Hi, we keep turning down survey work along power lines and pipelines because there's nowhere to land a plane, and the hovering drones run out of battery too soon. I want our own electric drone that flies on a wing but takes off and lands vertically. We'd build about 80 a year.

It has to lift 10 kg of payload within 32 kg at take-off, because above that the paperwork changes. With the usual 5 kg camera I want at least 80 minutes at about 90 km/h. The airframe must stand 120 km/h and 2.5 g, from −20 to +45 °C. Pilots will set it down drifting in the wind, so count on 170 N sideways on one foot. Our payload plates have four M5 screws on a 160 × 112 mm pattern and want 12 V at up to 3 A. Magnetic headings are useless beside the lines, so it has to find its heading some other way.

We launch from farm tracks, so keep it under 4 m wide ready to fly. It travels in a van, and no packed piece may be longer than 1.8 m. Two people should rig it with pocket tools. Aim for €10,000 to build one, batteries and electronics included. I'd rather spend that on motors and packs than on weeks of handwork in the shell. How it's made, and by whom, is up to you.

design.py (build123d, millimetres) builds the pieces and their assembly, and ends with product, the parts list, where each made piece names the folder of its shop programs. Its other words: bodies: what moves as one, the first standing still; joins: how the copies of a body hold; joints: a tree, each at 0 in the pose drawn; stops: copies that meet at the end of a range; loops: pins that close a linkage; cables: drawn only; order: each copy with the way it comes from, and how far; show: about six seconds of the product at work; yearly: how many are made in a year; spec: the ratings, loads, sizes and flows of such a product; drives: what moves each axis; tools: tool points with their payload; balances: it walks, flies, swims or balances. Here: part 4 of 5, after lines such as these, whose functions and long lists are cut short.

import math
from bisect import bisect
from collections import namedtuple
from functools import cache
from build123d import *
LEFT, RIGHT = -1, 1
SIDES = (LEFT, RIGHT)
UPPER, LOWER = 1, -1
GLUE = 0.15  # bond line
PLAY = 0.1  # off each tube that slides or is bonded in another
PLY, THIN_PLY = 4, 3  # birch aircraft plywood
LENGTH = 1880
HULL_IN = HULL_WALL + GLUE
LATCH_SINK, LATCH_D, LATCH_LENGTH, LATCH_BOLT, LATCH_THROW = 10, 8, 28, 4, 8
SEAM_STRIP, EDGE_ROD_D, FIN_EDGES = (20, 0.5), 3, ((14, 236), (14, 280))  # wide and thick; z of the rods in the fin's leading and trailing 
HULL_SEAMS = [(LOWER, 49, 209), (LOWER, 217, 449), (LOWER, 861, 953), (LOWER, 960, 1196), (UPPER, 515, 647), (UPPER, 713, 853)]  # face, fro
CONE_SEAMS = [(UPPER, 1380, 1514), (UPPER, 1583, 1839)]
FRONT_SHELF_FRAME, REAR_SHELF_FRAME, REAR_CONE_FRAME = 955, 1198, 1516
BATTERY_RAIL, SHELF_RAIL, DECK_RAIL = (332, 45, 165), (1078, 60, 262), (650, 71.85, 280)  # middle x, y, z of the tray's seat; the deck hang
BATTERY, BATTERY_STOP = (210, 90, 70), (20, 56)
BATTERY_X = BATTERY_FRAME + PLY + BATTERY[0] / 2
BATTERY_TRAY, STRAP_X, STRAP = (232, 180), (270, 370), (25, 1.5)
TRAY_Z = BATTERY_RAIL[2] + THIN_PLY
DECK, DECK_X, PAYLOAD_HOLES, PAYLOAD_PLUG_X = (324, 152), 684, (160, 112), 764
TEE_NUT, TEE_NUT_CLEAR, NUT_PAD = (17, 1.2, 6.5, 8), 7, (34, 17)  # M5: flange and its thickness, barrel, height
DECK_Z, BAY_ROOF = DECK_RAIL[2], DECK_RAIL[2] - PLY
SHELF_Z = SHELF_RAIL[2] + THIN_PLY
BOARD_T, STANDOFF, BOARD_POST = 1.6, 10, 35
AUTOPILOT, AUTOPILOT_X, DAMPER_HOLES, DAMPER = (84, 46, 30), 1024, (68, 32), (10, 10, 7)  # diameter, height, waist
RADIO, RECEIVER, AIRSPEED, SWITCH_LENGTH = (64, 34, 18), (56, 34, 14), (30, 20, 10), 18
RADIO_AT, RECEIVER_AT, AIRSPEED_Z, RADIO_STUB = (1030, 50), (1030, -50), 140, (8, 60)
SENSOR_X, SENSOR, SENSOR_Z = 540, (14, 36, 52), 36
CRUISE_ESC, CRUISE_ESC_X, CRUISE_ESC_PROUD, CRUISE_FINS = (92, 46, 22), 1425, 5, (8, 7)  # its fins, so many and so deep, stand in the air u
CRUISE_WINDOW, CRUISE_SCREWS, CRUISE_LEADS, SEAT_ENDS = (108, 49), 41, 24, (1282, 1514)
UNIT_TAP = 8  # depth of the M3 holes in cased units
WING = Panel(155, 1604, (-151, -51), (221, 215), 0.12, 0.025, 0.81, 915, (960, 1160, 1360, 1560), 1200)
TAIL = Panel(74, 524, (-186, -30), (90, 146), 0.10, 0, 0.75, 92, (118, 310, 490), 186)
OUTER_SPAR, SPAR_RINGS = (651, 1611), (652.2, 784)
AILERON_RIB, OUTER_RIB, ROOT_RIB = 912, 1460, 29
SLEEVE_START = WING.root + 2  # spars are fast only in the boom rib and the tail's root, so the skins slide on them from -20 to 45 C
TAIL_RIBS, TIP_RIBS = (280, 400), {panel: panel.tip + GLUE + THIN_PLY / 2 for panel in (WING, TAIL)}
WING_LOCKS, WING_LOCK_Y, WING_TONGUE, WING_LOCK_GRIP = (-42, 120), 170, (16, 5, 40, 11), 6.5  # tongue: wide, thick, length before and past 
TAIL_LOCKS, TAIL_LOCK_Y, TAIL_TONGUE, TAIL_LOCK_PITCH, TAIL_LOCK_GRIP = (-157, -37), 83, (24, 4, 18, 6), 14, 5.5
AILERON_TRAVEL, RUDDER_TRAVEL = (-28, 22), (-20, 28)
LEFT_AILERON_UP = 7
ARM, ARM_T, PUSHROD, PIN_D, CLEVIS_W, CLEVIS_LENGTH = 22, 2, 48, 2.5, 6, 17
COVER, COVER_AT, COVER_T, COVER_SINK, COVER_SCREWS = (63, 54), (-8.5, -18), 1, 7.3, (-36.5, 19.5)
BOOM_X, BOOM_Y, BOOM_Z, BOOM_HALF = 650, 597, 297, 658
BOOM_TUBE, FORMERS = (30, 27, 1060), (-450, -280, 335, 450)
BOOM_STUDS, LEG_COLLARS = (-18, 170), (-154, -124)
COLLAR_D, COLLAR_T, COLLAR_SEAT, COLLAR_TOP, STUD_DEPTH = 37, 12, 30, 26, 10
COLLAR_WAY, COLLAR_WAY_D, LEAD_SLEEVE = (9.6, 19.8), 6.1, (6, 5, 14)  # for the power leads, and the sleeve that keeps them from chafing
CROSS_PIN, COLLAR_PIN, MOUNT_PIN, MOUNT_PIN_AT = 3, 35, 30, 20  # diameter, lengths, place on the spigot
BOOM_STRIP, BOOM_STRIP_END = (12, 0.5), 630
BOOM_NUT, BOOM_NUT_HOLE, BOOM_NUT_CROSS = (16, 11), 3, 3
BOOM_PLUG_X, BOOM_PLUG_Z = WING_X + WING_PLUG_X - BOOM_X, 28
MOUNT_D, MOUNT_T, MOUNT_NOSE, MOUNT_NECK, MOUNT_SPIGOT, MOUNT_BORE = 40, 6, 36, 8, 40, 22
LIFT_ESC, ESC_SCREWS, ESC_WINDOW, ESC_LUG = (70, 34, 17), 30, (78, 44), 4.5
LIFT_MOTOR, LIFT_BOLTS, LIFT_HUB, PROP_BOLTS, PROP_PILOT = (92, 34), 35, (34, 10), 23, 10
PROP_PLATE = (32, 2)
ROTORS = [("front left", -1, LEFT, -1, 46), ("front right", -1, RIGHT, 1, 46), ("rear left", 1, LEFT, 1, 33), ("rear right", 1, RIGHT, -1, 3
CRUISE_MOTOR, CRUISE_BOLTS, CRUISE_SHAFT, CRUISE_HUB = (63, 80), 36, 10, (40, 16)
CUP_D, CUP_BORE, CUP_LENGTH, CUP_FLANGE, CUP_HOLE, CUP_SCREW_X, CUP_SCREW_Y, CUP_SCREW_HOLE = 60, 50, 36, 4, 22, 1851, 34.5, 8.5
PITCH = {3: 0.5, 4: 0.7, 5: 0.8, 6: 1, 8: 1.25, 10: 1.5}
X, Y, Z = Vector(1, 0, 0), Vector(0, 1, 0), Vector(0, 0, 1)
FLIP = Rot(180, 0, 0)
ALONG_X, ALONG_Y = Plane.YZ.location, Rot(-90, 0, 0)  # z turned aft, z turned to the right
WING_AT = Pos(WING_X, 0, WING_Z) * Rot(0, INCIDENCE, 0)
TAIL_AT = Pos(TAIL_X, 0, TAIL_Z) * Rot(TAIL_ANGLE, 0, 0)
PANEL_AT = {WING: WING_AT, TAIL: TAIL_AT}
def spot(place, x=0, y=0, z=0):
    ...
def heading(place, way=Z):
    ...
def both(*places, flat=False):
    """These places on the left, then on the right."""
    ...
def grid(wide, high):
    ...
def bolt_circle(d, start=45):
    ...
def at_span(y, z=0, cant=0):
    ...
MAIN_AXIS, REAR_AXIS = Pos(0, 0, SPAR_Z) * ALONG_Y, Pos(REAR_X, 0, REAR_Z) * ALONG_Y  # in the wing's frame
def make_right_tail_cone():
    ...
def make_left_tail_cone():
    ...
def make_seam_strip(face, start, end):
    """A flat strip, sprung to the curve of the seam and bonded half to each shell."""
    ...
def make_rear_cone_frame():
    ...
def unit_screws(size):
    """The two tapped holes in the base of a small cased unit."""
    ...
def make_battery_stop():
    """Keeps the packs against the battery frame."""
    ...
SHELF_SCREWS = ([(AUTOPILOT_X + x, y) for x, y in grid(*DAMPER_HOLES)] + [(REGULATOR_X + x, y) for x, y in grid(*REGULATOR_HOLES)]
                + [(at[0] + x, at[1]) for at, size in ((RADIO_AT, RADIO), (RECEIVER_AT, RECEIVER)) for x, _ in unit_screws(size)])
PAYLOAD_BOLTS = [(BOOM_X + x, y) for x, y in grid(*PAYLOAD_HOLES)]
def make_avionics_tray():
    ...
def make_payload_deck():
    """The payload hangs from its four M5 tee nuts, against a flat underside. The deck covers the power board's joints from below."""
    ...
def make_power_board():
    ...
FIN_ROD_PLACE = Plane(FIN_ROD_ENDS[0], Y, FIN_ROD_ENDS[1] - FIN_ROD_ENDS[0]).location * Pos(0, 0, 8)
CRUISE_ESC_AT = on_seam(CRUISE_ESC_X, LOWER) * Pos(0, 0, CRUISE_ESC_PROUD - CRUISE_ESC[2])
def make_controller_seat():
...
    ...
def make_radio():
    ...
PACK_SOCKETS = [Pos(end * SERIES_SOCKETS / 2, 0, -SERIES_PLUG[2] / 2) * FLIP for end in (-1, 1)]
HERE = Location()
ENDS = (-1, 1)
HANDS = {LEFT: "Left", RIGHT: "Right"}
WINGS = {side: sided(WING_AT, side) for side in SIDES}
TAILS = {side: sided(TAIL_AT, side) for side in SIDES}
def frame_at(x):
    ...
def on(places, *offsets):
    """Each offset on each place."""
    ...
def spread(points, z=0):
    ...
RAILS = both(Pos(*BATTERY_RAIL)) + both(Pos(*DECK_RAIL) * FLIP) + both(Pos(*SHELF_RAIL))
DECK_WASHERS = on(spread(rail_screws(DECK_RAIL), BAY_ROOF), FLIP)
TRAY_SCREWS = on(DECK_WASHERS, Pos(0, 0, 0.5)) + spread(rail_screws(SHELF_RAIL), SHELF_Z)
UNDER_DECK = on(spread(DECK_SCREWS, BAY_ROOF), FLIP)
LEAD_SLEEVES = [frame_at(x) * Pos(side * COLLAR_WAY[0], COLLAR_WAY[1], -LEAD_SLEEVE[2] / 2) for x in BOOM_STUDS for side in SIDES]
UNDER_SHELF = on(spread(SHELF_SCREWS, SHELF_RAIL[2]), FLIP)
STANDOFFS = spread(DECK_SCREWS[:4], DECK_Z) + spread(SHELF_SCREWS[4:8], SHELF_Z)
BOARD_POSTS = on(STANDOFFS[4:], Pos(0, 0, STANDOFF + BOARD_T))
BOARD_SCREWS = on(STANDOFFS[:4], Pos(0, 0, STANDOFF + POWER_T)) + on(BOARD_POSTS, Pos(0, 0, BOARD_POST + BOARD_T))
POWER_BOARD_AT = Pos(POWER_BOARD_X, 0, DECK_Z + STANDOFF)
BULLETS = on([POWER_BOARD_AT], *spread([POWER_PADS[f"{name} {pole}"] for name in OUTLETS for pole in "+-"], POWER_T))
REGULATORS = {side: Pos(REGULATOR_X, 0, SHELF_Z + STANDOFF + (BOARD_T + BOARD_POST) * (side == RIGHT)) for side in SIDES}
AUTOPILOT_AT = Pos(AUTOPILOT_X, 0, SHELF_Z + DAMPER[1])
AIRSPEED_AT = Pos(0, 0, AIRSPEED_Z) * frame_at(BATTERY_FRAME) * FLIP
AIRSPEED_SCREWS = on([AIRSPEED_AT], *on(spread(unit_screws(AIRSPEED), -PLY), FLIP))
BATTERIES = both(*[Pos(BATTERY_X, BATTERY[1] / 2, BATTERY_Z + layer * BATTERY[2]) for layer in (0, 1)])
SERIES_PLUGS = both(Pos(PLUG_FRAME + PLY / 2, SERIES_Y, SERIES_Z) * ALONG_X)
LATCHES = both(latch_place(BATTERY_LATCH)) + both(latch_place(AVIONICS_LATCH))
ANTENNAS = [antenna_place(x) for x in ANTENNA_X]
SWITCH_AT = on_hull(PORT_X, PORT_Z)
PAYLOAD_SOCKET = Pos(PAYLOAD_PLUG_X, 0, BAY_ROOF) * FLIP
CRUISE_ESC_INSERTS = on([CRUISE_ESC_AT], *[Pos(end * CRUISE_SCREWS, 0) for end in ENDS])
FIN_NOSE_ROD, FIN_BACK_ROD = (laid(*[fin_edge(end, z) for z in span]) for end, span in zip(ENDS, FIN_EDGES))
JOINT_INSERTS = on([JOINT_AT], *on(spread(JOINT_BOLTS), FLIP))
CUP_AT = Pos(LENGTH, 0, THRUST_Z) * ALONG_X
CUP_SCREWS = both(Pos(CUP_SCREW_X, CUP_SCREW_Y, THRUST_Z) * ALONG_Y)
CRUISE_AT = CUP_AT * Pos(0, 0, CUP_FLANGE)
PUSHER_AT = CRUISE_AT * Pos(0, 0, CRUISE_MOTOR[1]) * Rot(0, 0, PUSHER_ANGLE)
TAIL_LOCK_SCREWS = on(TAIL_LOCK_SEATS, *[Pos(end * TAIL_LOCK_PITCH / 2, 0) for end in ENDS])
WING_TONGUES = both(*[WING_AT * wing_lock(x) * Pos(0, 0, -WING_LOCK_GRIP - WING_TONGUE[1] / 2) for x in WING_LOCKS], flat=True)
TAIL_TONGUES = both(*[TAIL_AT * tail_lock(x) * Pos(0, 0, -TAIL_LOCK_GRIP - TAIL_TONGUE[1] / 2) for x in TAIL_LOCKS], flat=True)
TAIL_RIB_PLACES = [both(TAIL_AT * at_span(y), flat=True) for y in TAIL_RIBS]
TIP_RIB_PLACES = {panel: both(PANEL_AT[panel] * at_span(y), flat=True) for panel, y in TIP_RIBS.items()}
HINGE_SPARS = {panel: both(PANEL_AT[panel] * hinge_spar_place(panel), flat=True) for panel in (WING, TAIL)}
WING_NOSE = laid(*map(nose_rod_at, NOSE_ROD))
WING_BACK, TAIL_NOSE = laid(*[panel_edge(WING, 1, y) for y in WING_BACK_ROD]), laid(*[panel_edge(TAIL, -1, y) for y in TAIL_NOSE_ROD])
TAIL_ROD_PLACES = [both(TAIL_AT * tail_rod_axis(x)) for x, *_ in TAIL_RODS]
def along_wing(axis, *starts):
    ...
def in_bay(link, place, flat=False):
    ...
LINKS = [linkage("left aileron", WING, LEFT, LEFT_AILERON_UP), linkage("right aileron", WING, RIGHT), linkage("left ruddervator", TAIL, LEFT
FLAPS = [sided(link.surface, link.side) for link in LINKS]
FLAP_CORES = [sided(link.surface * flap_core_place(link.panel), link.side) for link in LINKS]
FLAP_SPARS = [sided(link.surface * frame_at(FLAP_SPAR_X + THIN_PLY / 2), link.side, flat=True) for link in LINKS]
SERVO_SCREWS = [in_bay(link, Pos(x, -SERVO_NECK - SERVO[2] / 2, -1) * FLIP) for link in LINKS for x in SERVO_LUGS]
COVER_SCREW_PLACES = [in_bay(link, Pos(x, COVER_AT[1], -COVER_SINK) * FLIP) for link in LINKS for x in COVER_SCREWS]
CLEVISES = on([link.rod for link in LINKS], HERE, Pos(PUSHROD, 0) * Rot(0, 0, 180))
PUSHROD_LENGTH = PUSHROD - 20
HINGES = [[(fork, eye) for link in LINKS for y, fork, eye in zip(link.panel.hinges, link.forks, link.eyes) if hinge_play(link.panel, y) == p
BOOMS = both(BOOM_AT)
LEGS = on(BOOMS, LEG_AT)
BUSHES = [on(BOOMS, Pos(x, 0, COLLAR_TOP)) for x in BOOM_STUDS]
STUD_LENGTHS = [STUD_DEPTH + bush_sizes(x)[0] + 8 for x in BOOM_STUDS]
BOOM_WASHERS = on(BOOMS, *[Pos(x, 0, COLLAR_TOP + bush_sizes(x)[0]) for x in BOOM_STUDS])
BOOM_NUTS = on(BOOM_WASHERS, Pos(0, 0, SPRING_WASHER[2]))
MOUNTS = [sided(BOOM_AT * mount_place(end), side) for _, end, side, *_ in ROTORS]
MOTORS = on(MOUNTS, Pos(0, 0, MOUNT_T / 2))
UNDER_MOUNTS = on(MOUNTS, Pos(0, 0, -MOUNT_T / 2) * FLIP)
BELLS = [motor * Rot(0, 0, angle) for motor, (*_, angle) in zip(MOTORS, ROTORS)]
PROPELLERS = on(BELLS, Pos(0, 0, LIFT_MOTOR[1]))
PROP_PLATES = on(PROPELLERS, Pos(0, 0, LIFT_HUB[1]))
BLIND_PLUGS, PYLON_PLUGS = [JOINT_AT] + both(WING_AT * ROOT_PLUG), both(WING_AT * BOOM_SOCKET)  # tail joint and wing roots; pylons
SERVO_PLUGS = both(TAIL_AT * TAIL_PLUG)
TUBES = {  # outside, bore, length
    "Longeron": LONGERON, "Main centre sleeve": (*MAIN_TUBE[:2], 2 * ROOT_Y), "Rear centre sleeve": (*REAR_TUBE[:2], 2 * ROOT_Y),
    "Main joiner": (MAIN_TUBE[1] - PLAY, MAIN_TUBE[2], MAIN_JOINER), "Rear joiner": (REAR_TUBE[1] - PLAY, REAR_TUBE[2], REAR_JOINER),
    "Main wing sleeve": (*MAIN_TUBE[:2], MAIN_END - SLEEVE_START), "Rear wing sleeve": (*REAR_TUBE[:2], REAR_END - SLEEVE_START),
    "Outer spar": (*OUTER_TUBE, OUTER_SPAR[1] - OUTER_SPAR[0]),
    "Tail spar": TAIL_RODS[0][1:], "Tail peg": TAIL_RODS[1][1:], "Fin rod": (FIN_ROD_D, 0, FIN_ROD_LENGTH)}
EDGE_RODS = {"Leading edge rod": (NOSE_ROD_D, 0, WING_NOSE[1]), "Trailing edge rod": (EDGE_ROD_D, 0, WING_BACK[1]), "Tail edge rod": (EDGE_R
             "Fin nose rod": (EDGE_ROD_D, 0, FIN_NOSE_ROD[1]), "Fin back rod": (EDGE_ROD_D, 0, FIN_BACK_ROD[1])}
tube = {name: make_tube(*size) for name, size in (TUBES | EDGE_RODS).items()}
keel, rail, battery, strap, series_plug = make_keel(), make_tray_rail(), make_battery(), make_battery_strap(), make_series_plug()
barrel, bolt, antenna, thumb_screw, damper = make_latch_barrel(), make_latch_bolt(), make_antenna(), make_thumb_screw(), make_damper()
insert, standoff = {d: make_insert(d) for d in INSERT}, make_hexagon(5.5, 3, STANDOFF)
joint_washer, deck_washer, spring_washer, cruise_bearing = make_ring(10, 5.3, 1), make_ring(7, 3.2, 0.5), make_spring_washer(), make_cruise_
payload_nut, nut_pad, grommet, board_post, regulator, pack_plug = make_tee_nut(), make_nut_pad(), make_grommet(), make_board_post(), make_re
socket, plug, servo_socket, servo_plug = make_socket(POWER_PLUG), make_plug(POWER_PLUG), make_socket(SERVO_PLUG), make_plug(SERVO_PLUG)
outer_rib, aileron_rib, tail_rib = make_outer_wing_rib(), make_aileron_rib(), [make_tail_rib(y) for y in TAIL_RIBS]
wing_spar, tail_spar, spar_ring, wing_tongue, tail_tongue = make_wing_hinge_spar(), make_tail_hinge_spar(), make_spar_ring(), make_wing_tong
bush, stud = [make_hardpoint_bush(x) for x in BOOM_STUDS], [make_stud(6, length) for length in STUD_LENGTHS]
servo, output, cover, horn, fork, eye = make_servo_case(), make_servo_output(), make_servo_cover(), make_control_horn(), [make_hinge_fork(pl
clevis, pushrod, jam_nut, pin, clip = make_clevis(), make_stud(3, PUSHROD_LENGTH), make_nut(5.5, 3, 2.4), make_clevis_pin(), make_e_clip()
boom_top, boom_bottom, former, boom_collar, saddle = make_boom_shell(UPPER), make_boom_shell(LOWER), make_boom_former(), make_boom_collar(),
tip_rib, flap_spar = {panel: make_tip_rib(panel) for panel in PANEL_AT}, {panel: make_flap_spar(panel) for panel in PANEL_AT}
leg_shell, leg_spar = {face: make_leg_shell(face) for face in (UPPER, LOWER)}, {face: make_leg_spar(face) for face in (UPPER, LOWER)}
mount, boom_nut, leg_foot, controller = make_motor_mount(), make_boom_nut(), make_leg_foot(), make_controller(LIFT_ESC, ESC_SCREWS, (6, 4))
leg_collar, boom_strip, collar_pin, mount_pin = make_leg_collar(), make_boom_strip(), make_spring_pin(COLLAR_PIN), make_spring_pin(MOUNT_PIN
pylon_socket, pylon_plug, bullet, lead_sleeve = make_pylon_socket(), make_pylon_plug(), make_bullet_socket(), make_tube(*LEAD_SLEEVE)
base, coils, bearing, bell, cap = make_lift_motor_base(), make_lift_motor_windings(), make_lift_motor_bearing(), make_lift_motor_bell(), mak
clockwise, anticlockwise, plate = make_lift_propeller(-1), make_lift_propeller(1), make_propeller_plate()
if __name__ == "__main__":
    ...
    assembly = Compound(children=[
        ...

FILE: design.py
        Pos(BATTERY_X + (BATTERY[0] + BATTERY_STOP[0]) / 2 + PLAY, 0, TRAY_Z) * make_battery_stop(),  # Battery stop-1
        *[place * battery for place in BATTERIES],  # Battery
        *[frame_at(x) * strap for x in STRAP_X],  # Battery strap
        *[place * series_plug for place in SERIES_PLUGS],  # Series plug
        *[place * pack_plug for place in on(SERIES_PLUGS, *PACK_SOCKETS)],  # Pack plug
        AIRSPEED_AT * make_airspeed_sensor(),  # Airspeed sensor-1
        *[place * make_screw("ISO7380", 3, 10) for place in AIRSPEED_SCREWS],  # Airspeed sensor screw
        Pos(DECK_X, 0, BAY_ROOF) * make_payload_deck(),  # Payload deck-1
        *[place * nut_pad for place in spread(PAYLOAD_BOLTS, DECK_Z)],  # Nut pad
        *[place * payload_nut for place in spread(PAYLOAD_BOLTS, DECK_Z + PLY)],  # Payload nut
        *[place * deck_washer for place in DECK_WASHERS],  # Deck washer
        Pos(SHELF_RAIL[0], 0, SHELF_RAIL[2]) * make_avionics_tray(),  # Avionics tray-1
        *[place * make_screw("ISO7380", 3, 8) for place in TRAY_SCREWS],  # Tray screw, lock patch
        *[place * make_screw("ISO10642", 3, 8) for place in UNDER_DECK[:4]],  # Deck unit screw
        *[place * make_screw("ISO7380", 3, 6) for place in UNDER_SHELF[:8]],  # Avionics screw
        *[place * make_screw("ISO7380", 3, 10) for place in UNDER_DECK[4:] + UNDER_SHELF[8:]],  # Case screw
        *[place * standoff for place in STANDOFFS],  # Standoff
        *[place * board_post for place in BOARD_POSTS],  # Board post
        *[place * make_screw("ISO7380", 3, 8) for place in BOARD_SCREWS],  # Board screw
        POWER_BOARD_AT * make_power_board(),  # Power board-1
        *[place * bullet for place in BULLETS],  # Bullet socket
        *[place * regulator for place in REGULATORS.values()],  # Regulator board
        Pos(SENSOR_X, 0, DECK_Z) * make_current_sensor(),  # Current sensor-1
        *[place * damper for place in spread(SHELF_SCREWS[:4], SHELF_Z)],  # Damper
        AUTOPILOT_AT * make_autopilot(),  # Autopilot-1
        Pos(*RADIO_AT, SHELF_Z) * make_radio(),  # Radio-1
        Pos(*RECEIVER_AT, SHELF_Z) * make_unit(RECEIVER, unit_screws(RECEIVER)),  # Satellite receiver-1
        SWITCH_AT * make_arming_switch(),  # Arming switch-1
        SWITCH_AT * Pos(0, 0, -HULL_IN) * FLIP * make_nut(13, 8, 4),  # Switch nut-1
        *[place * socket for place in BLIND_PLUGS],  # Power socket
        *[place * plug for place in BLIND_PLUGS],  # Power plug
        *[place * pylon_socket for place in PYLON_PLUGS],  # Pylon socket
        *[place * pylon_plug for place in PYLON_PLUGS],  # Pylon plug

        HERE * make_left_tail_cone(),  # Left tail cone-1
        HERE * make_right_tail_cone(),  # Right tail cone-1
        HERE * make_tail_joint_ring(),  # Tail joint ring-1
        *[place * insert[5] for place in JOINT_INSERTS],  # Joint insert
        *[place * joint_washer for place in on(JOINT_INSERTS, Pos(0, 0, PLY))],  # Joint washer
        *[place * make_screw("ISO4762", 5, 12) for place in on(JOINT_INSERTS, Pos(0, 0, PLY + 1))],  # Joint screw, lock patch
        frame_at(REAR_CONE_FRAME) * make_rear_cone_frame(),  # Rear cone frame-1
        HERE * make_seam_strip(*CONE_SEAMS[0]),  # Seam strip G-1
        HERE * make_seam_strip(*CONE_SEAMS[1]),  # Seam strip H-1
        FIN_NOSE_ROD[0] * tube["Fin nose rod"],  # Fin nose rod-1
        FIN_BACK_ROD[0] * tube["Fin back rod"],  # Fin back rod-1
        HERE * make_controller_seat(),  # Controller seat-1
        *[place * insert[3] for place in CRUISE_ESC_INSERTS],  # Controller insert
        CRUISE_ESC_AT * make_controller(CRUISE_ESC, CRUISE_SCREWS, CRUISE_FINS),  # Cruise controller-1
        *[place * make_screw("ISO7380", 3, 10) for place in on(CRUISE_ESC_INSERTS, Pos(0, 0, ESC_LUG))],  # Cruise controller screw, lock patch
        HERE * make_tail_block(),  # Tail block-1
        FIN_ROD_PLACE * tube["Fin rod"],  # Fin rod-1
        HERE * make_fin_foot(),  # Fin foot-1
        HERE * make_tail_end_ring(),  # Tail end ring-1
        CUP_AT * make_motor_cup(),  # Motor cup-1
        *[place * make_screw("ISO7380", 4, 10) for place in CUP_SCREWS],  # Cup screw, lock patch
        *[CUP_AT * place * FLIP * make_screw("ISO4762", 4, 10) for place in spread(bolt_circle(CRUISE_BOLTS))],  # Cruise motor screw, thread lock
        CRUISE_AT * make_cruise_motor_base(),  # Cruise motor base-1
        CRUISE_AT * make_cruise_motor_windings(),  # Cruise motor stator-1
        *[CRUISE_AT * Pos(0, 0, z) * cruise_bearing for z in (6, 57)],  # Cruise motor bearing
        CRUISE_AT * make_cruise_motor_bell(),  # Cruise motor rotor-1
        PUSHER_AT * make_cruise_propeller(),  # Pusher propeller-1
        PUSHER_AT * Pos(0, 0, CRUISE_HUB[1]) * make_ring(20, 10.5, 2),  # Pusher washer-1
        PUSHER_AT * Pos(0, 0, CRUISE_HUB[1] + 2) * make_propeller_nut(),  # Pusher nut-1

        WINGS[LEFT] * make_wing_fairing(LEFT),  # Left wing fairing-1
        WINGS[RIGHT] * make_wing_fairing(RIGHT),  # Right wing fairing-1
        *[place * wing_tongue for place in WING_TONGUES],  # Wing tongue
        WINGS[LEFT] * make_wing_skin(LEFT, UPPER),  # Left upper wing skin-1
        WINGS[RIGHT] * make_wing_skin(RIGHT, UPPER),  # Right upper wing skin-1
        WINGS[LEFT] * make_wing_skin(LEFT, LOWER),  # Left lower wing skin-1
        WINGS[RIGHT] * make_wing_skin(RIGHT, LOWER),  # Right lower wing skin-1
        WINGS[LEFT] * make_wing_root_rib(LEFT),  # Left wing root rib-1
        WINGS[RIGHT] * make_wing_root_rib(RIGHT),  # Right wing root rib-1
        WINGS[LEFT] * make_boom_rib(LEFT),  # Left boom rib-1
        WINGS[RIGHT] * make_boom_rib(RIGHT),  # Right boom rib-1
        WINGS[LEFT] * make_aileron_servo_frame(LEFT),  # Left aileron servo frame-1
        WINGS[RIGHT] * make_aileron_servo_frame(RIGHT),  # Right aileron servo frame-1
        WINGS[LEFT] * make_wing_core(LEFT, "inner", UPPER),  # Left inner upper core-1
        WINGS[RIGHT] * make_wing_core(RIGHT, "inner", UPPER),  # Right inner upper core-1
        WINGS[LEFT] * make_wing_core(LEFT, "inner", LOWER),  # Left inner lower core-1
        WINGS[RIGHT] * make_wing_core(RIGHT, "inner", LOWER),  # Right inner lower core-1
        WINGS[LEFT] * make_wing_core(LEFT, "outer", UPPER),  # Left outer upper core-1
        WINGS[RIGHT] * make_wing_core(RIGHT, "outer", UPPER),  # Right outer upper core-1
        WINGS[LEFT] * make_wing_core(LEFT, "outer", LOWER),  # Left outer lower core-1
        WINGS[RIGHT] * make_wing_core(RIGHT, "outer", LOWER),  # Right outer lower core-1
        *[place * aileron_rib for place in both(WING_AT * at_span(AILERON_RIB), flat=True)],  # Aileron rib
        *[place * outer_rib for place in both(WING_AT * at_span(OUTER_RIB), flat=True)],  # Outer wing rib
        *[place * tip_rib[WING] for place in TIP_RIB_PLACES[WING]],  # Wing tip rib
        *[place * wing_spar for place in HINGE_SPARS[WING]],  # Wing hinge spar
        *[place * tube["Main wing sleeve"] for place in along_wing(MAIN_AXIS, SLEEVE_START)],  # Main wing sleeve
        *[place * tube["Rear wing sleeve"] for place in along_wing(REAR_AXIS, SLEEVE_START)],  # Rear wing sleeve
        *[place * tube["Outer spar"] for place in along_wing(MAIN_AXIS, OUTER_SPAR[0])],  # Outer spar
        *[place * spar_ring for place in along_wing(MAIN_AXIS, *SPAR_RINGS)],  # Spar ring
        *[place * tube["Leading edge rod"] for place in both(WING_AT * WING_NOSE[0])],  # Leading edge rod
        *[place * tube["Trailing edge rod"] for place in both(WING_AT * WING_BACK[0])],  # Trailing edge rod
        *[place * bush[0] for place in BUSHES[0]],  # Front hardpoint bush
        *[place * bush[1] for place in BUSHES[1]],  # Rear hardpoint bush
        FLAPS[0] * make_flap_skin(WING, LEFT, UPPER),  # Left upper aileron skin-1
        FLAPS[1] * make_flap_skin(WING, RIGHT, UPPER),  # Right upper aileron skin-1
        FLAPS[0] * make_flap_skin(WING, LEFT, LOWER),  # Left lower aileron skin-1
        FLAPS[1] * make_flap_skin(WING, RIGHT, LOWER),  # Right lower aileron skin-1
        FLAP_CORES[0] * make_flap_core(WING, LEFT),  # Left aileron core-1
        FLAP_CORES[1] * make_flap_core(WING, RIGHT),  # Right aileron core-1
        *[place * flap_spar[WING] for place in FLAP_SPARS[:2]],  # Aileron spar

        TAILS[LEFT] * make_tail_stub(LEFT),  # Left tail stub-1
        TAILS[RIGHT] * make_tail_stub(RIGHT),  # Right tail stub-1
        *[place * tail_tongue for place in TAIL_TONGUES],  # Tail tongue
        *[place * make_screw("ISO7380", 3, 10) for place in TAIL_LOCK_SCREWS],  # Tail lock screw, lock patch
        *[place * servo_socket for place in SERVO_PLUGS + [PAYLOAD_SOCKET]],  # Small socket
        *[place * servo_plug for place in SERVO_PLUGS],  # Small plug
        TAILS[LEFT] * make_tail_skin(LEFT, UPPER),  # Left upper tail skin-1
        TAILS[RIGHT] * make_tail_skin(RIGHT, UPPER),  # Right upper tail skin-1
        TAILS[LEFT] * make_tail_skin(LEFT, LOWER),  # Left lower tail skin-1
        TAILS[RIGHT] * make_tail_skin(RIGHT, LOWER),  # Right lower tail skin-1
        TAILS[LEFT] * make_tail_root_rib(LEFT),  # Left tail root rib-1
        TAILS[RIGHT] * make_tail_root_rib(RIGHT),  # Right tail root rib-1
        TAILS[LEFT] * make_tail_servo_frame(LEFT),  # Left tail servo frame-1
        TAILS[RIGHT] * make_tail_servo_frame(RIGHT),  # Right tail servo frame-1
        *[place * tail_rib[0] for place in TAIL_RIB_PLACES[0]],  # Tail rib A
        *[place * tail_rib[1] for place in TAIL_RIB_PLACES[1]],  # Tail rib B
        *[place * tip_rib[TAIL] for place in TIP_RIB_PLACES[TAIL]],  # Tail tip rib
        *[place * tail_spar for place in HINGE_SPARS[TAIL]],  # Tail hinge spar
        *[place * tube["Tail spar"] for place in TAIL_ROD_PLACES[0]],  # Tail spar
        *[place * tube["Tail peg"] for place in TAIL_ROD_PLACES[1]],  # Tail peg
        *[place * tube["Tail edge rod"] for place in both(TAIL_AT * TAIL_NOSE[0])],  # Tail edge rod
        FLAPS[2] * make_flap_skin(TAIL, LEFT, UPPER),  # Left upper ruddervator skin-1
        FLAPS[3] * make_flap_skin(TAIL, RIGHT, UPPER),  # Right upper ruddervator skin-1
        FLAPS[2] * make_flap_skin(TAIL, LEFT, LOWER),  # Left lower ruddervator skin-1
        FLAPS[3] * make_flap_skin(TAIL, RIGHT, LOWER),  # Right lower ruddervator skin-1
        FLAP_CORES[2] * make_flap_core(TAIL, LEFT),  # Left ruddervator core-1
        FLAP_CORES[3] * make_flap_core(TAIL, RIGHT),  # Right ruddervator core-1
        *[place * flap_spar[TAIL] for place in FLAP_SPARS[2:]],  # Ruddervator spar

        *[in_bay(link, ALONG_Y) * servo for link in LINKS],  # Servo case
        *[link.arm * output for link in LINKS],  # Servo output
        *[place * make_screw("TAPPING", 2.2, 6.5) for place in SERVO_SCREWS],  # Servo screw
        *[in_bay(link, Pos(0, 0, COVER_T / 2 - COVER_SINK), flat=True) * cover for link in LINKS],  # Servo cover
        *[place * make_screw("TAPPING", 2.2, 6.5) for place in COVER_SCREW_PLACES],  # Cover screw
        *[place * fork[0] for place, _ in HINGES[0]],  # Hinge fork
        *[place * eye for _, place in HINGES[0]],  # Hinge eye
        *[place * fork[1] for place, _ in HINGES[1]],  # Floating hinge fork
        *[place * eye for _, place in HINGES[1]],  # Floating hinge eye
        *[link.horn * horn for link in LINKS],  # Control horn
        *[place * clevis for place in CLEVISES],  # Clevis
        *[link.rod * Pos((PUSHROD + PUSHROD_LENGTH) / 2, 0) * ALONG_X * pushrod for link in LINKS],  # Pushrod
        *[place * jam_nut for place in on(CLEVISES, Pos(CLEVIS_LENGTH, 0) * ALONG_X)],  # Pushrod nut
        *[place * pin for place in on(CLEVISES, Pos(0, 0, CLEVIS_W / 2))],  # Clevis pin
        *[place * clip for place in on(CLEVISES, Pos(0, 0, -CLEVIS_W / 2 - 0.625))],  # Clevis clip

        *[place * boom_top for place in BOOMS],  # Upper boom shell
        *[place * boom_bottom for place in BOOMS],  # Lower boom shell
        *[place * boom_strip for place in on(BOOMS, Rot(0, 0, 180), HERE)],  # Boom seam strip
        BOOMS[0] * make_boom_tube(LEFT),  # Left boom tube-1
        BOOMS[1] * make_boom_tube(RIGHT),  # Right boom tube-1
        *[place * former for place in on(BOOMS, *map(frame_at, FORMERS))],  # Boom former
        *[place * boom_collar for place in on(BOOMS, *map(frame_at, BOOM_STUDS))],  # Boom collar
        *[place * lead_sleeve for place in on(BOOMS, *LEAD_SLEEVES)],  # Lead sleeve
        *[place * leg_collar for place in on(BOOMS, *[frame_at(x) * Rot(0, 0, 180) for x in LEG_COLLARS])],  # Leg collar
        *[place * collar_pin for place in on(BOOMS, *COLLAR_PINS)],  # Collar pin
        *[place * mount_pin for place in on(MOUNTS, MOUNT_PIN_AXIS)],  # Mount pin
        *[place * saddle for place in on(BOOMS, Pos(BOOM_PLUG_X, 0))],  # Plug saddle

        *[place * stud[0] for place in on(BUSHES[0], Pos(0, 0, STUD_LENGTHS[0] - STUD_DEPTH))],  # Front boom stud, thread lock
        *[place * stud[1] for place in on(BUSHES[1], Pos(0, 0, STUD_LENGTHS[1] - STUD_DEPTH))],  # Rear boom stud, thread lock
        *[place * spring_washer for place in BOOM_WASHERS],  # Boom washer
        *[place * boom_nut for place in BOOM_NUTS],  # Boom nut
        *[place * leg_shell[LOWER] for place in LEGS],  # Left leg shell
        *[place * leg_shell[UPPER] for place in LEGS],  # Right leg shell
        *[place * leg_spar[LOWER] for place in LEGS],  # Left leg spar
        *[place * leg_spar[UPPER] for place in LEGS],  # Right leg spar
        *[place * leg_foot for place in on(BOOMS, Pos(0, 0, -BOOM_Z))],  # Leg foot
        *[place * mount for place in MOUNTS],  # Motor mount
        *[place * make_screw("ISO10642", 4, 12) for place in on(UNDER_MOUNTS, *spread(bolt_circle(LIFT_BOLTS)))],  # Lift motor screw, thread lock
        *[place * controller for place in UNDER_MOUNTS],  # Lift controller
        *[place * make_screw("ISO7380", 3, 10) for place in on(UNDER_MOUNTS, *[Pos(end * ESC_SCREWS, 0, ESC_LUG) for end in ENDS])],  # Lift controller screw, thread lock
        *[place * base for place in MOTORS],  # Lift motor base
        *[place * coils for place in MOTORS],  # Lift motor stator
        *[place * bearing for place in on(MOTORS, Pos(0, 0, 3), Pos(0, 0, 18))],  # Lift motor bearing
        *[place * bell for place in BELLS],  # Lift motor rotor
        *[place * cap for place in BELLS],  # Lift motor cap
        *[place * clockwise for place in PROPELLERS[::3]],  # Clockwise propeller
        *[place * anticlockwise for place in PROPELLERS[1:3]],  # Anticlockwise propeller
        *[place * plate for place in PROP_PLATES],  # Propeller plate
        *[place * make_screw("ISO7380", 3, 16) for place in on(PROP_PLATES, *spread(bolt_circle(PROP_BOLTS, 0), PROP_PLATE[1]))],  # Propeller screw, thread lock
    ])


# ======== The product ========

def one(*names):
    return [f"{name}-1" for name in names]


def copies(name, count, first=1):
    return [f"{name}-{k}" for k in range(first, first + count)]


def share(name, index, count=1):
    """The copies that belong to one side, rotor or surface, when each has so many."""
    return copies(name, count, index * count + 1)


def pairs(how, these, those):
    return [[a, b, how] for a in these for b in those]


def matched(how, these, those):
    return [[a, b, how] for a, b in zip(these, those, strict=True)]


def xyz(vector):
    return [round(v, 4) for v in vector]


def thread(d, start, end, male=False, pitch=None):
    return {"male": male, "d": d, "pitch": pitch or PITCH[d], "from": list(start), "to": list(end)}


def tapped(d, points, start, end):
    return [thread(d, (x, y, start), (x, y, end)) for x, y in points]


def made(material, finish, *names, **more):
    return {name: {"folder": name.lower().replace(" ", "_"), "material": material, "finish": finish, **more} for name in names}


def bought(name, material, finish, grams, **more):
    return {"bought": name, "material": material, "finish": finish, "grams": grams, **more}


def left_and_right(*names):
    return [f"{hand} {name}" for name in names for hand in HANDS.values()]


def carbon(outside, bore, length, work=""):
    name = f"carbon tube {outside:g} x {bore:g}, roll-wrapped at 0 and 45 degrees" if bore else f"carbon rod {outside:g}, pultruded"
    return bought(f"{name}, {length:g} long{work}", "carbon fibre", "black plastic", round(1.55e-3 * math.pi / 4 * (outside ** 2 - bore ** 2) * length))


def extruded(what, area, length, **more):
    return bought(f"ASA {what}, {length:g} long", "ASA", "white plastic", round(1.07e-3 * area * length, 1), **more)


def strip(size, length):
    return extruded(f"strip {size[0]:g} x {size[1]:g}", math.prod(size), length, flexible=True)


def spring_pin(length):
    return bought(f"slotted spring pin ISO 8752 {CROSS_PIN} x {length}, stainless", "stainless spring steel 301", "stainless steel", round(0.033 * length, 2), flexible=True)


WHITE, ANODISED, ALLOY, STEEL = "#e9ebea paint", "anodised aluminium", "aluminium 6061-T6", "stainless steel 303"
WING_RIB_NAMES, TAIL_RIB_NAMES = ["Aileron rib", "Outer wing rib", "Wing tip rib"], ["Tail rib A", "Tail rib B", "Tail tip rib"]
FLAP_NAMES = ("aileron", "ruddervator")
STRIP_NAMES = [f"Seam strip {k}" for k in "ABCDEFGH"]
CORE_NAMES = {face: [f"{bay} {name} core" for bay in CORE_SPANS] for face, name in ((UPPER, "upper"), (LOWER, "lower"))}
LIFT_MOTOR_NAME = "brushless outrunner motor 8116, 150 rpm/V, 12S, 65 A, 2.6 kW"
CRUISE_MOTOR_NAME = "brushless outrunner motor 6380, 160 rpm/V, 12S, 85 A, 3.4 kW"
SERVO_NAME = "digital wing servo 35 x 33 x 12, 7.4 V, 2.4 A stalled, 1.5 N m, metal gears, potentiometer, with arm"
LATCH_NAME, HINGE_NAME, FLOATING_NAME = "spring hatch latch 8 x 28, bolt 4", "pinned point hinge 4 x 35", "pinned point hinge 4 x 35 with a wide fork"
POWER_CONTACTS = "2 floating poles of 6 mm, 80 A and 150 A peak, and 9 signal pins"

PIECES = {
    **made("ASA", WHITE, *left_and_right("fuselage shell", "tail cone", "leg shell", *[f"{face} {part} skin" for part in ("wing", "tail", *FLAP_NAMES) for face in ("upper", "lower")]),
           "Battery hatch", "Avionics hatch", "Payload hatch", "Upper boom shell", "Lower boom shell", "Servo cover"),
    **made("PA12", WHITE, *left_and_right("wing fairing", "wing root rib", "tail stub", "tail root rib"), "Leg foot", "Fin foot", "Spine dish"),
    **made("foam", "white foam", *left_and_right(*CORE_NAMES[UPPER], *CORE_NAMES[LOWER], *[f"{name} core" for name in FLAP_NAMES])),  # rigid, closed-cell
    **made("ash", "ash", *left_and_right("leg spar")),
    **made("PA12", "white plastic", *left_and_right("hatch rail", "battery ledge", "avionics ledge", "boom rib", "aileron servo frame", "tail servo frame"), "Battery hatch bow",
           "Avionics hatch bow", "Battery hatch tongue", "Avionics hatch tongue", "Front antenna seat", "Rear antenna seat", "Tray rail", "Tail joint ring", "Controller seat",
           "Tail block", "Tail end ring", "Plug saddle"),
    **made("plywood", "plywood", "Nose frame", "Battery frame", "Plug frame", "Front bay frame", "Rear bay frame", "Front shelf frame", "Rear shelf frame", "Latch arch", "Joint frame",
           "Rear cone frame", "Keel", "Battery tray", "Battery stop", "Payload deck", "Nut pad", "Avionics tray", *WING_RIB_NAMES, *TAIL_RIB_NAMES, "Wing hinge spar",
           "Tail hinge spar", "Aileron spar", "Ruddervator spar", "Spar ring", "Boom former"),
    **made(ALLOY, ANODISED, "Pitot bush"),
    **made("aluminium 7075-T6", ANODISED, "Front hardpoint bush"),  # it takes most of the leg's side load
    **made(ALLOY, ANODISED, "Rear hardpoint bush", "Control horn", "Leg collar"),
    **made(ALLOY, "black anodised aluminium", "Propeller plate"),
    **made(ALLOY, "black anodised aluminium", "Motor cup", threads=[thread(4, (way * CUP_D / 2, 0, CUP_SCREW_X - LENGTH), (way * CUP_BORE / 2, 0, CUP_SCREW_X - LENGTH)) for way in ENDS]),
    **made(ALLOY, ANODISED, "Motor mount", threads=tapped(3, [(end * ESC_SCREWS, 0) for end in ENDS], -MOUNT_T / 2, MOUNT_T / 2)),
    **made(ALLOY, ANODISED, "Boom collar", threads=[thread(6, (0, COLLAR_TOP, 0), (0, BOOM_TUBE[0] / 2 + GLUE, 0))]),
    **made(ALLOY, ANODISED, "Wing tongue", threads=tapped(4, [(0, 0)], -WING_TONGUE[1] / 2, WING_TONGUE[1] / 2)),
    **made(ALLOY, ANODISED, "Tail tongue", threads=tapped(3, [(end * TAIL_LOCK_PITCH / 2, 0) for end in ENDS], -TAIL_TONGUE[1] / 2, TAIL_TONGUE[1] / 2)),
    **made(STEEL, "stainless steel", "Boom nut", threads=tapped(6, [(0, 0)], 0, BOOM_NUT[1])),
    **made("FR4", "green plastic", "Power board", "Regulator board"),

    **{name: carbon(*size) for name, size in TUBES.items()},
    **{f"{hand} boom tube": carbon(*BOOM_TUBE, f", cross-drilled for the {hand.lower()} side") for hand in HANDS.values()},
    **{name: extruded(f"rod {d:g}", math.pi / 4 * d ** 2, length) for name, (d, _, length) in EDGE_RODS.items()},
    **{name: strip(SEAM_STRIP, end - start) for name, (_, start, end) in zip(STRIP_NAMES, HULL_SEAMS + CONE_SEAMS, strict=True)},
    "Boom seam strip": strip(BOOM_STRIP, 2 * BOOM_STRIP_END), "Collar pin": spring_pin(COLLAR_PIN), "Mount pin": spring_pin(MOUNT_PIN),
    **{name: {"bought": size} for name, size in {
        "Hatch insert": "INSERT M4x6", "Antenna insert": "INSERT M6x8", "Rail insert": "INSERT M3x4", "Joint insert": "INSERT M5x8", "Joint washer": "ISO7089 M5",
        "Joint screw, lock patch": "ISO4762 M5x12", "Airspeed sensor screw": "ISO7380 M3x10", "Tray screw, lock patch": "ISO7380 M3x8", "Deck washer": "ISO7089 M3",
        "Deck unit screw": "ISO10642 M3x8", "Avionics screw": "ISO7380 M3x6", "Case screw": "ISO7380 M3x10", "Board screw": "ISO7380 M3x8",
        "Cruise controller screw, lock patch": "ISO7380 M3x10", "Controller insert": "INSERT M3x4",
        "Cup screw, lock patch": "ISO7380 M4x10", "Cruise motor screw, thread lock": "ISO4762 M4x10", "Pusher washer": "ISO7089 M10", "Pusher nut": "ISO7040 M10",
        "Switch nut": "ISO4035 M8", "Pushrod nut": "ISO4032 M3", "Tail lock screw, lock patch": "ISO7380 M3x10",
        "Servo screw": "TAPPING 2.2x6.5", "Cover screw": "TAPPING 2.2x6.5", "Pushrod": f"ROD M3x{PUSHROD_LENGTH}", "Clevis clip": "DIN6799 1.9",
        "Front boom stud, thread lock": f"ROD M6x{STUD_LENGTHS[0]}", "Rear boom stud, thread lock": f"ROD M6x{STUD_LENGTHS[1]}",  # both of class 8.8
        "Lift motor screw, thread lock": "ISO10642 M4x12", "Lift controller screw, thread lock": "ISO7380 M3x10", "Propeller screw, thread lock": "ISO7380 M3x16"}.items()},
    "Thumb screw, lock patch": bought("knurled thumb screw M4 x 12, low, head 16 x 3.5", STEEL, "stainless steel", 6.3, threads=[thread(4, (0, 0, 0), (0, 0, -12), True)]),
    "Payload nut": bought("tee nut M5 x 8, four prongs, steel", "mild steel", "zinc steel", 2.7, threads=tapped(5, [(0, 0)], TEE_NUT[1] - TEE_NUT[3], TEE_NUT[1])),
    "Board post": bought(f"hexagon standoff M3 x {BOARD_POST}, male-female, 5.5 across flats", ALLOY, "aluminium", 2.4,
                         threads=[thread(3, (0, 0, 0), (0, 0, -6), True), thread(3, (0, 0, BOARD_POST), (0, 0, BOARD_POST - 8))]),
    "Boom washer": bought("spring lock washer M6, DIN 127 B, 6.1 x 11.8 x 1.6", "zinc steel", "zinc steel", 0.86),
    "Grommet": bought("rubber grommet for a 20 mm hole, 20 x 15, 3 mm panel", "rubber", "black rubber", 2.17, flexible=True),
    "Lead sleeve": bought("silicone sleeving {} x {}, cut to {}".format(*LEAD_SLEEVE), "silicone", "black rubber", 0.14),
    "Standoff": bought(f"hexagon standoff M3 x {STANDOFF}, female-female, 5.5 across flats", "brass C360", "brass", 1.6, threads=tapped(3, [(0, 0)], 0, STANDOFF)),
    "Latch barrel": bought(LATCH_NAME, "brass C360", "brass", 4),
    "Latch bolt": bought(LATCH_NAME, STEEL, "stainless steel", 3),
    "Hinge fork": bought(HINGE_NAME, "PA6", "white plastic", 0.4),
    "Hinge eye": bought(HINGE_NAME, "PA6", "white plastic", 0.3),
    "Floating hinge fork": bought(FLOATING_NAME, "PA6", "white plastic", 0.5),
    "Floating hinge eye": bought(FLOATING_NAME, "PA6", "white plastic", 0.3),
    "Clevis": bought("clevis M3, slot 2.2, for a pin of 2.5", "aluminium 7075-T6", "aluminium", 1, threads=[thread(3, (9, 0, 0), (CLEVIS_LENGTH, 0, 0))]),
    "Clevis pin": bought("clevis pin 2.5 x 7.6 with head and groove", STEEL, "stainless steel", 0.4),
    "Servo case": bought(SERVO_NAME, ALLOY, "black plastic", 30),
    "Servo output": bought(SERVO_NAME, ALLOY, "#c0281e paint", 3),
    "Lift motor base": bought(LIFT_MOTOR_NAME, ALLOY, "black anodised aluminium", 75, threads=tapped(4, bolt_circle(LIFT_BOLTS), 0, 8)),
    "Lift motor stator": bought(LIFT_MOTOR_NAME, "copper", "copper", 235),
    "Lift motor bearing": bought(LIFT_MOTOR_NAME, "bearing steel 100Cr6", "steel", 11),
    "Lift motor rotor": bought(LIFT_MOTOR_NAME, "steel C45", "blackened steel", 115),
    "Lift motor cap": bought(LIFT_MOTOR_NAME, ALLOY, "aluminium", 30, threads=tapped(3, bolt_circle(PROP_BOLTS, 0), LIFT_MOTOR[1], LIFT_MOTOR[1] - 6)),
    "Cruise motor base": bought(CRUISE_MOTOR_NAME, ALLOY, "black anodised aluminium", 110, threads=tapped(4, bolt_circle(CRUISE_BOLTS), 0, 9)),
    "Cruise motor stator": bought(CRUISE_MOTOR_NAME, "copper", "copper", 390),
    "Cruise motor bearing": bought(CRUISE_MOTOR_NAME, "bearing steel 100Cr6", "steel", 5),
    "Cruise motor rotor": bought(CRUISE_MOTOR_NAME, "steel C45", "blackened steel", 270, threads=[thread(10, (0, 0, CRUISE_MOTOR[1] + 15), (0, 0, CRUISE_MOTOR[1] + 32), True)]),
    "Clockwise propeller": bought("carbon propeller 26 x 8.5 inch, clockwise", "carbon fibre", "#1b1b1d paint", 68),
    "Anticlockwise propeller": bought("carbon propeller 26 x 8.5 inch, anticlockwise", "carbon fibre", "#1b1b1d paint", 68),
    "Pusher propeller": bought("carbon pusher propeller 23 x 12 inch", "carbon fibre", "#1b1b1d paint", 115),
    "Lift controller": bought("brushless speed controller, 12S, 80 A, sensorless, in a finned case", ALLOY, "black anodised aluminium", 85),
    "Cruise controller": bought("brushless speed controller, 12S, 120 A, sensorless, with a current limit, in a sealed finned case, leads at the back", ALLOY, "black anodised aluminium", 150),
    "Battery": bought("lithium battery pack 6S 22.2 V 25 Ah, 210 x 90 x 70, with protection board and thermistor", "PVC", "#2f3a46 plastic", 2450),
    "Battery mat": bought("self-adhesive anti-slip strip 220 x 30 x 1", "silicone", "black rubber", 8),
    "Battery strap": bought("hook-and-loop battery strap 25 wide", "fabric", "black fabric", 18),
    "Series plug": bought("anti-spark panel adapter for two packs in series, 200 A, with 200 A fuse", "PA6", "yellow plastic", 52),
    "Bullet socket": bought("bullet socket 6 mm for circuit boards, gold-plated, 150 A peak", "brass C360", "brass", 3.5),
    "Pack plug": bought("keyed battery plug, 2 poles of 8 mm, 200 A peak", "PA6", "yellow plastic", 16),
    "Power socket": bought(f"blind-mating socket, {POWER_CONTACTS}", "PBT-GF30", "black plastic", 22),
    "Power plug": bought(f"blind-mating plug, {POWER_CONTACTS}", "PBT-GF30", "black plastic", 18),
    "Pylon socket": bought(f"right-angle blind-mating socket, {POWER_CONTACTS}", "PBT-GF30", "black plastic", 22),
    "Pylon plug": bought(f"right-angle blind-mating plug, {POWER_CONTACTS}", "PBT-GF30", "black plastic", 18),
    "Small socket": bought("blind-mating socket, 3 pins, 5 A", "PBT-GF30", "black plastic", 1.5),
    "Small plug": bought("blind-mating plug, 3 pins, 5 A", "PBT-GF30", "black plastic", 1.5),
    "Autopilot": bought("autopilot with three inertial units, barometer, 14 outputs and two supply inputs, 5 V 2.5 W", "ABS", "#d9692b plastic", 75, threads=tapped(3, grid(*DAMPER_HOLES), 0, 6)),
    "Damper": bought("silicone gel vibration mount 10 x 10, 0.5 N/mm, M3 male-female", "silicone", "black rubber", 2,
                     threads=[thread(3, (0, 0, DAMPER[1]), (0, 0, DAMPER[1] + 5), True), thread(3, (0, 0, 0), (0, 0, 5))]),
    "Radio": bought("telemetry and control radio with stub aerial, 5 V 4 W", ALLOY, "black anodised aluminium", 56, threads=tapped(3, unit_screws(RADIO), 0, UNIT_TAP)),
    "Satellite receiver": bought("GNSS receiver with heading from two antennas, 5 V 1 W", "ABS", "black plastic", 30, threads=tapped(3, unit_screws(RECEIVER), 0, UNIT_TAP)),
    "Arming switch": bought("arming push button with lamp, 5 V, M8 panel barrel", ALLOY, "black anodised aluminium", 4, threads=[thread(8, (0, 0, 0), (0, 0, -12), True)]),
    "Airspeed sensor": bought("differential pressure airspeed sensor, 5 V", "ABS", "black plastic", 8, threads=tapped(3, unit_screws(AIRSPEED), 0, UNIT_TAP)),
    "Current sensor": bought("Hall current sensor 500 A, 5 V, window 22", "PBT-GF30", "#2458a8 plastic", 45, threads=tapped(3, [(0, side * 12) for side in SIDES], 0, UNIT_TAP)),
    "Pitot tube": bought("pitot-static tube 6 x 230", ALLOY, "aluminium", 11),
    "Antenna": bought("GNSS puck antenna 57 with M6 through stud", "ABS", "black plastic", 35, threads=[thread(6, (0, 0, 0), (0, 0, -14), True)]),
}

# ---- What moves

BODIES, JOINTS, LOOPS, DRIVES = {"airframe": []}, [], [], []


def hinge(name, parent, body, members, place, way=Z, **more):
    BODIES[body] = members
    JOINTS.append({"name": name, "type": "hinge", "on": parent, "moves": body, "at": xyz(place.position), "axis": xyz(heading(place, way)), **more})


LIFT_PROPELLERS = ["Clockwise propeller-1", "Anticlockwise propeller-1", "Anticlockwise propeller-2", "Clockwise propeller-2"]
for k, (name, _, _, sense, _) in enumerate(ROTORS):
    members = [LIFT_PROPELLERS[k], *share("Lift motor rotor", k), *share("Lift motor cap", k), *share("Propeller plate", k), *share("Propeller screw, thread lock", k, 4)]
    hinge(f"{name} rotor", "airframe", f"{name} rotor", members, MOTORS[k], Z * sense)
    DRIVES.append({"joint": f"{name} rotor", "by": share("Lift motor stator", k) + share("Lift motor rotor", k), "rated": 2.6, "peak": 4.1, "speed": 6000 * 6, "brake": False})

hinge("pusher", "airframe", "pusher", one("Cruise motor rotor", "Pusher propeller", "Pusher washer", "Pusher nut"), CRUISE_AT)
DRIVES.append({"joint": "pusher", "by": one("Cruise motor stator", "Cruise motor rotor"), "rated": 3, "peak": 5, "speed": 6500 * 6, "brake": False})

Surface = namedtuple("Surface", "upper lower core spar")
SURFACES = [Surface(*one(f"{hand} upper {name} skin", f"{hand} lower {name} skin", f"{hand} {name} core"), f"{name.capitalize()} spar-{k + 1}")
            for name in FLAP_NAMES for k, hand in enumerate(HANDS.values())]
FORKS, EYES = ([[f"{kind} {part}-{1 + [fork for fork, _ in places].index(place)}" for place in link.forks for kind, places in zip(("Hinge", "Floating hinge"), HINGES)
                 if any(place is fork for fork, _ in places)] for link in LINKS] for part in ("fork", "eye"))
for k, link in enumerate(LINKS):
    pose = LEFT_AILERON_UP * (k == 0)
    travel = [angle - pose for angle in (AILERON_TRAVEL if link.panel == WING else RUDDER_TRAVEL)]  # trailing edge up is positive
    hinge(link.name, "airframe", link.name, [*SURFACES[k], *EYES[k], *share("Control horn", k)], link.hinge, -Y, range=travel)
    hinge(f"{link.name} servo", "airframe", f"{link.name} servo arm", share("Servo output", k), link.arm, Z * -link.side)
    hinge(f"{link.name} clevis", f"{link.name} servo arm", f"{link.name} pushrod",
          share("Pushrod", k) + share("Pushrod nut", k, 2) + share("Clevis", k, 2) + share("Clevis pin", k, 2) + share("Clevis clip", k, 2), link.rod)
    LOOPS.append({"between": [f"{link.name} pushrod", link.name], "at": xyz(spot(link.rod, PUSHROD)), "axis": xyz(heading(link.rod))})
    DRIVES.append({"joint": link.name, "by": share("Servo case", k) + share("Servo output", k), "rated": 0.6, "peak": 1.5, "speed": 400, "brake": False})

# The hatches are no joints here: the top ones swing up about their tongues once both bolts are drawn back, the belly one drops off its two thumb screws
STOPS = []
for k, name in enumerate(f"{hatch} {hand.lower()} latch" for hatch in ("battery", "avionics") for hand in HANDS.values()):
    BODIES[name] = share("Latch bolt", k)
    JOINTS.append({"name": name, "type": "slide", "on": "airframe", "moves": name, "at": xyz(LATCHES[k].position), "axis": xyz(X), "range": [-LATCH_THROW, 0], "holds_by": "hand"})
    STOPS += [{"joint": name, "at": at, "between": share("Latch bolt", k) + share("Latch barrel", k)} for at in (-LATCH_THROW, 0)]

# ---- What is bonded: with a flexible two-part polyurethane on the skins, with epoxy elsewhere. Glass beads in it keep the bond line, and keep aluminium off carbon
# Sleeves, tongues, sockets, bushes and latch barrels cure with their waxed mates engaged, so that they line up; the order leaves these trial fits out

SHELLS, CONES = one(*left_and_right("fuselage shell")), one(*left_and_right("tail cone"))
BAY_FRAMES, SHELF_FRAMES = one("Front bay frame", "Rear bay frame"), one("Front shelf frame", "Rear shelf frame")
BATTERY_FRAMES = one("Battery frame", "Plug frame")
HULL_STRIPS, CONE_BACKING = one(*STRIP_NAMES[:len(HULL_SEAMS)]), one(*STRIP_NAMES[len(HULL_SEAMS):], "Fin nose rod", "Fin back rod")
CENTRE_SLEEVES = one("Main centre sleeve", "Rear centre sleeve")
TOP_HATCHES = ("Battery hatch", "Avionics hatch")

JOINS = [
    [*SHELLS, "glue"], [*CONES, "glue"],
    *pairs("glue", BATTERY_FRAMES + BAY_FRAMES + SHELF_FRAMES + one("Nose frame", "Latch arch", "Joint frame", "Front antenna seat", "Spine dish") + HULL_STRIPS, SHELLS),
    *pairs("glue", copies("Keel", 2), BAY_FRAMES + CENTRE_SLEEVES),
    *pairs("glue", copies("Longeron", 2), BATTERY_FRAMES + BAY_FRAMES + SHELF_FRAMES[:1]),
    *pairs("glue", copies("Tray rail", 2), BATTERY_FRAMES), *matched("glue", copies("Tray rail", 2, 3), copies("Keel", 2)), *pairs("glue", copies("Tray rail", 2, 5), SHELF_FRAMES),
    *pairs("glue", copies("Tray rail", 2), one("Battery tray")), *[join for k in range(4) for join in pairs("press", share("Rail insert", k, 2), share("Tray rail", k + 2))],
    *matched("glue", one(*left_and_right("battery ledge", "avionics ledge")), SHELLS * 2), *pairs("glue", copies("Nut pad", 4), one("Payload deck")),
    *matched("press", copies("Payload nut", 4), copies("Nut pad", 4)), *[join for k in range(2) for join in pairs("press", share("Pack plug", k, 2), share("Series plug", k))],
    *matched("glue", one(*left_and_right("hatch rail")), SHELLS), *matched("press", copies("Hatch insert", 2), one(*left_and_right("hatch rail"))),
    *matched("snap", copies("Grommet", 2), SHELF_FRAMES), *matched("press", copies("Antenna insert", 2), one("Front antenna seat", "Rear antenna seat")),
    *pairs("glue", one("Pitot bush"), one("Nose frame", "Pitot tube")), *pairs("glue", copies("Series plug", 2), one("Plug frame")),
    *pairs("glue", copies("Battery mat", 2) + one("Battery stop"), one("Battery tray")), *pairs("tie", copies("Battery strap", 2), one("Battery tray") + copies("Battery", 4)[1::2]),
    *[join for k, name in enumerate(TOP_HATCHES) for join in pairs("glue", one(f"{name} bow", f"{name} tongue"), one(name)) + pairs("glue", share("Latch barrel", k, 2), one(f"{name} bow"))],
    *pairs("solder", copies("Bullet socket", len(BULLETS)), one("Power board")),
    ["Small socket-3", "Payload deck-1", "glue"], ["Power socket-1", "Joint frame-1", "glue"], ["Power plug-1", "Tail joint ring-1", "glue"], *pairs("press", copies("Joint insert", 4), one("Tail joint ring")),
    *pairs("glue", CONE_BACKING + one("Rear cone frame", "Controller seat", "Tail joint ring", "Tail block", "Tail end ring", "Rear antenna seat", "Fin foot"), CONES),
    *pairs("press", copies("Controller insert", 2), one("Controller seat")), *pairs("glue", one("Fin rod"), one("Tail block", "Fin foot")),
]
for k, hand in enumerate(HANDS.values()):
    own = lambda *names: one(*[f"{hand} {name}" for name in names])
    each = lambda *names: [f"{name}-{k + 1}" for name in names]
    wing_skins, tail_skins, boom_shells = own("upper wing skin", "lower wing skin"), own("upper tail skin", "lower tail skin"), each("Upper boom shell", "Lower boom shell")
    leg_shells, leg_spars = each(*left_and_right("leg shell")), each(*left_and_right("leg spar"))
    pinned = share("Boom collar", k, 2) + share("Leg collar", k, 2) + each("Plug saddle") + share("Motor mount", k) + share("Motor mount", k + 2)
    pins = share("Collar pin", k, len(COLLAR_PINS)) + share("Mount pin", k) + share("Mount pin", k + 2)
    JOINS += [
        [*wing_skins, "glue"], [*tail_skins, "glue"], [*boom_shells, "glue"],
        *pairs("glue", own("wing fairing"), [SHELLS[k], *CENTRE_SLEEVES, *share("Wing tongue", k, 2), f"Power socket-{k + 2}"]),
        *pairs("glue", own("wing root rib", "boom rib", "aileron servo frame") + each(*WING_RIB_NAMES, "Wing hinge spar", "Leading edge rod", "Trailing edge rod"), wing_skins),
        *pairs("glue", own(*CORE_NAMES[UPPER]), wing_skins[:1]), *pairs("glue", own(*CORE_NAMES[LOWER]), wing_skins[1:]), *matched("glue", own(*CORE_NAMES[UPPER]), own(*CORE_NAMES[LOWER])),
        *pairs("glue", each("Main wing sleeve", "Rear wing sleeve"), own("boom rib")),
        *pairs("glue", each("Main wing sleeve", "Outer spar"), share("Spar ring", k, 2)),
        *pairs("glue", own("boom rib"), each("Front hardpoint bush", "Rear hardpoint bush", "Pylon socket")), *pairs("glue", own("wing root rib"), [f"Power plug-{k + 2}"]),
        *pairs("glue", FORKS[k], each("Wing hinge spar")),
        *pairs("glue", own("tail stub"), [CONES[k], *share("Tail tongue", k, 2), *each("Small socket")]),
        *pairs("glue", own("tail root rib", "tail servo frame") + each(*TAIL_RIB_NAMES, "Tail hinge spar", "Tail edge rod"), tail_skins),
        *pairs("glue", each("Tail spar", "Tail peg", "Small plug"), own("tail root rib")),
        *pairs("glue", FORKS[k + 2], each("Tail hinge spar")),
        *pairs("glue", own("boom tube"), share("Boom former", k, 4) + pinned), *matched("press", pins, pinned), *pairs("press", pins, own("boom tube")),
        *pairs("glue", share("Boom former", k, 4) + share("Boom seam strip", k, 2), boom_shells), *pairs("glue", each("Plug saddle"), each("Pylon plug")),
        *[join for n in (2 * k, 2 * k + 1) for join in pairs("glue", share("Lead sleeve", n, 2), share("Boom collar", n))],
        [*leg_shells, "glue"], [*leg_spars, "glue"], *matched("glue", leg_shells, leg_spars),
        *pairs("glue", leg_spars, share("Leg collar", k, 2) + each("Leg foot")), *pairs("glue", leg_shells, each("Lower boom shell", "Leg foot")),
    ]
for k, (upper, lower, foam, spar) in enumerate(SURFACES):
    JOINS += [[upper, lower, "glue"], *pairs("glue", (upper, lower), (foam, spar)), [foam, spar, "glue"], *pairs("glue", EYES[k], (foam, spar)), *pairs("glue", share("Control horn", k), [foam])]

# ---- Order of assembly

def put(names, way=None, travel=None, **more):
    step = {"put": [names] if isinstance(names, str) else list(names), **more}
    return step if way is None else {**step, "from": xyz(way), "travel": travel}


def each_from(names, places, travel, way=Z):
    """Each copy comes in along an axis of its own place."""
    return [put(name, heading(place, way), travel) for name, place in zip(names, places, strict=True)]


def group(name, *steps):
    return {"group": name, "steps": list(steps)}


def rail_with_inserts(k):
    return group(f"rail {k + 1}", put(share("Tray rail", k)), put(share("Rail insert", k - 2, 2), heading(RAILS[k]), 10))


def antenna_seat(k, name):
    return group(name.lower(), put(one(name)), put(share("Antenna insert", k), heading(ANTENNAS[k]), 15))


def control_surface(k):
    link, surface, up, horn_side = LINKS[k], SURFACES[k], heading(FLAPS[k]), -heading(LINKS[k].eyes[0])
    hinges = zip(FORKS[k], EYES[k], link.eyes)
    return [group(link.name, put(surface.lower), *[put(part, up, 25) for part in (surface.spar, surface.core, surface.upper)],
                  *[put([fork, eye], heading(place, -X), 30) for fork, eye, place in hinges], put(share("Control horn", k), horn_side, 20)),
            put(f"@{link.name}", path=[xyz(heading(link.hinge, X) * 6.5), xyz(heading(PANEL_AT[link.panel], X) * 40)])]


def servo_and_pushrod(k):
    link = LINKS[k]
    down, aside = -heading(in_bay(link, HERE)), heading(link.rod)
    return [put(share("Servo case", k) + share("Servo output", k), down, 40), put(share("Servo screw", k, 2), down, 20), put(share("Servo cover", k), down, 30),
            put(share("Cover screw", k, 2), down, 15),
            group(f"{link.name} pushrod", put(share("Pushrod", k)), *[step for name in ("Pushrod nut", "Clevis") for step in each_from(share(name, k, 2), CLEVISES[2 * k:2 * k + 2], 12, -X)]),
            put(f"@{link.name} pushrod", down, 20), put(share("Clevis pin", k, 2), aside, 12), *each_from(share("Clevis clip", k, 2), CLEVISES[2 * k:2 * k + 2], 6, -X)]


def wing(k, side):
    hand, out, up = HANDS[side], Y * side, heading(WING_AT)
    own, each = lambda name: f"{hand} {name}-1", lambda name: f"{name}-{k + 1}"
    return group(
        f"{hand.lower()} wing", put(own("lower wing skin")), put(map(own, CORE_NAMES[LOWER]), up, 40),
        group(f"{hand.lower()} wing frame", put(each("Outer spar")), put(share("Spar ring", k, 2)[1], -out, 150), put(share("Spar ring", k, 2)[0], -out, 15),
              put(each("Main wing sleeve"), -out, 150), put(own("boom rib"), -out, 480), put(each("Pylon socket"), -Z, 35), put(each("Rear wing sleeve"), -out, 40),
              put(own("wing root rib"), -out, 40), put(f"Power plug-{k + 2}", -out, 35), put(each("Outer wing rib"), out, WING.tip - OUTER_RIB + 10), put(each("Wing tip rib"), out, 15)),
        put(f"@{hand.lower()} wing frame", up, 60), put([each("Wing hinge spar"), each("Aileron rib"), each("Trailing edge rod")], up, 40),
        put(each("Leading edge rod"), path=[xyz(up * 2), xyz(up * 40 - X * 20)]), put(map(own, CORE_NAMES[UPPER]), up, 40),
        put(own("aileron servo frame"), up, 40), put(own("upper wing skin"), up, 150), put([each("Front hardpoint bush"), each("Rear hardpoint bush")], -Z, 60),
        *control_surface(k), *servo_and_pushrod(k))


def tail_panel(k, side):
    hand, out, up = HANDS[side], heading(TAIL_ROD_PLACES[0][k]), heading(TAILS[side])
    own, each = lambda name: f"{hand} {name}-1", lambda name: f"{name}-{k + 1}"
    return group(
        f"{hand.lower()} tail panel", put(own("lower tail skin")),
        group(f"{hand.lower()} tail frame", put(each("Tail spar")), put(own("tail root rib"), -out, 100), put([each("Tail peg"), each("Small plug")], -out, 80),
              *[put(each(name), out, TAIL.tip - y + 20) for name, y in zip(TAIL_RIB_NAMES, (*TAIL_RIBS, TAIL.tip))]),
        put(f"@{hand.lower()} tail frame", up, 40), put([each("Tail hinge spar"), each("Tail edge rod")], up, 30), put(own("tail servo frame"), up, 40), put(own("upper tail skin"), up, 40),
        *control_surface(k + 2), *servo_and_pushrod(k + 2))


def lift_motor(k):
    return [*share("Lift motor base", k), *share("Lift motor stator", k), *share("Lift motor bearing", k, 2), *share("Lift motor rotor", k), *share("Lift motor cap", k)]
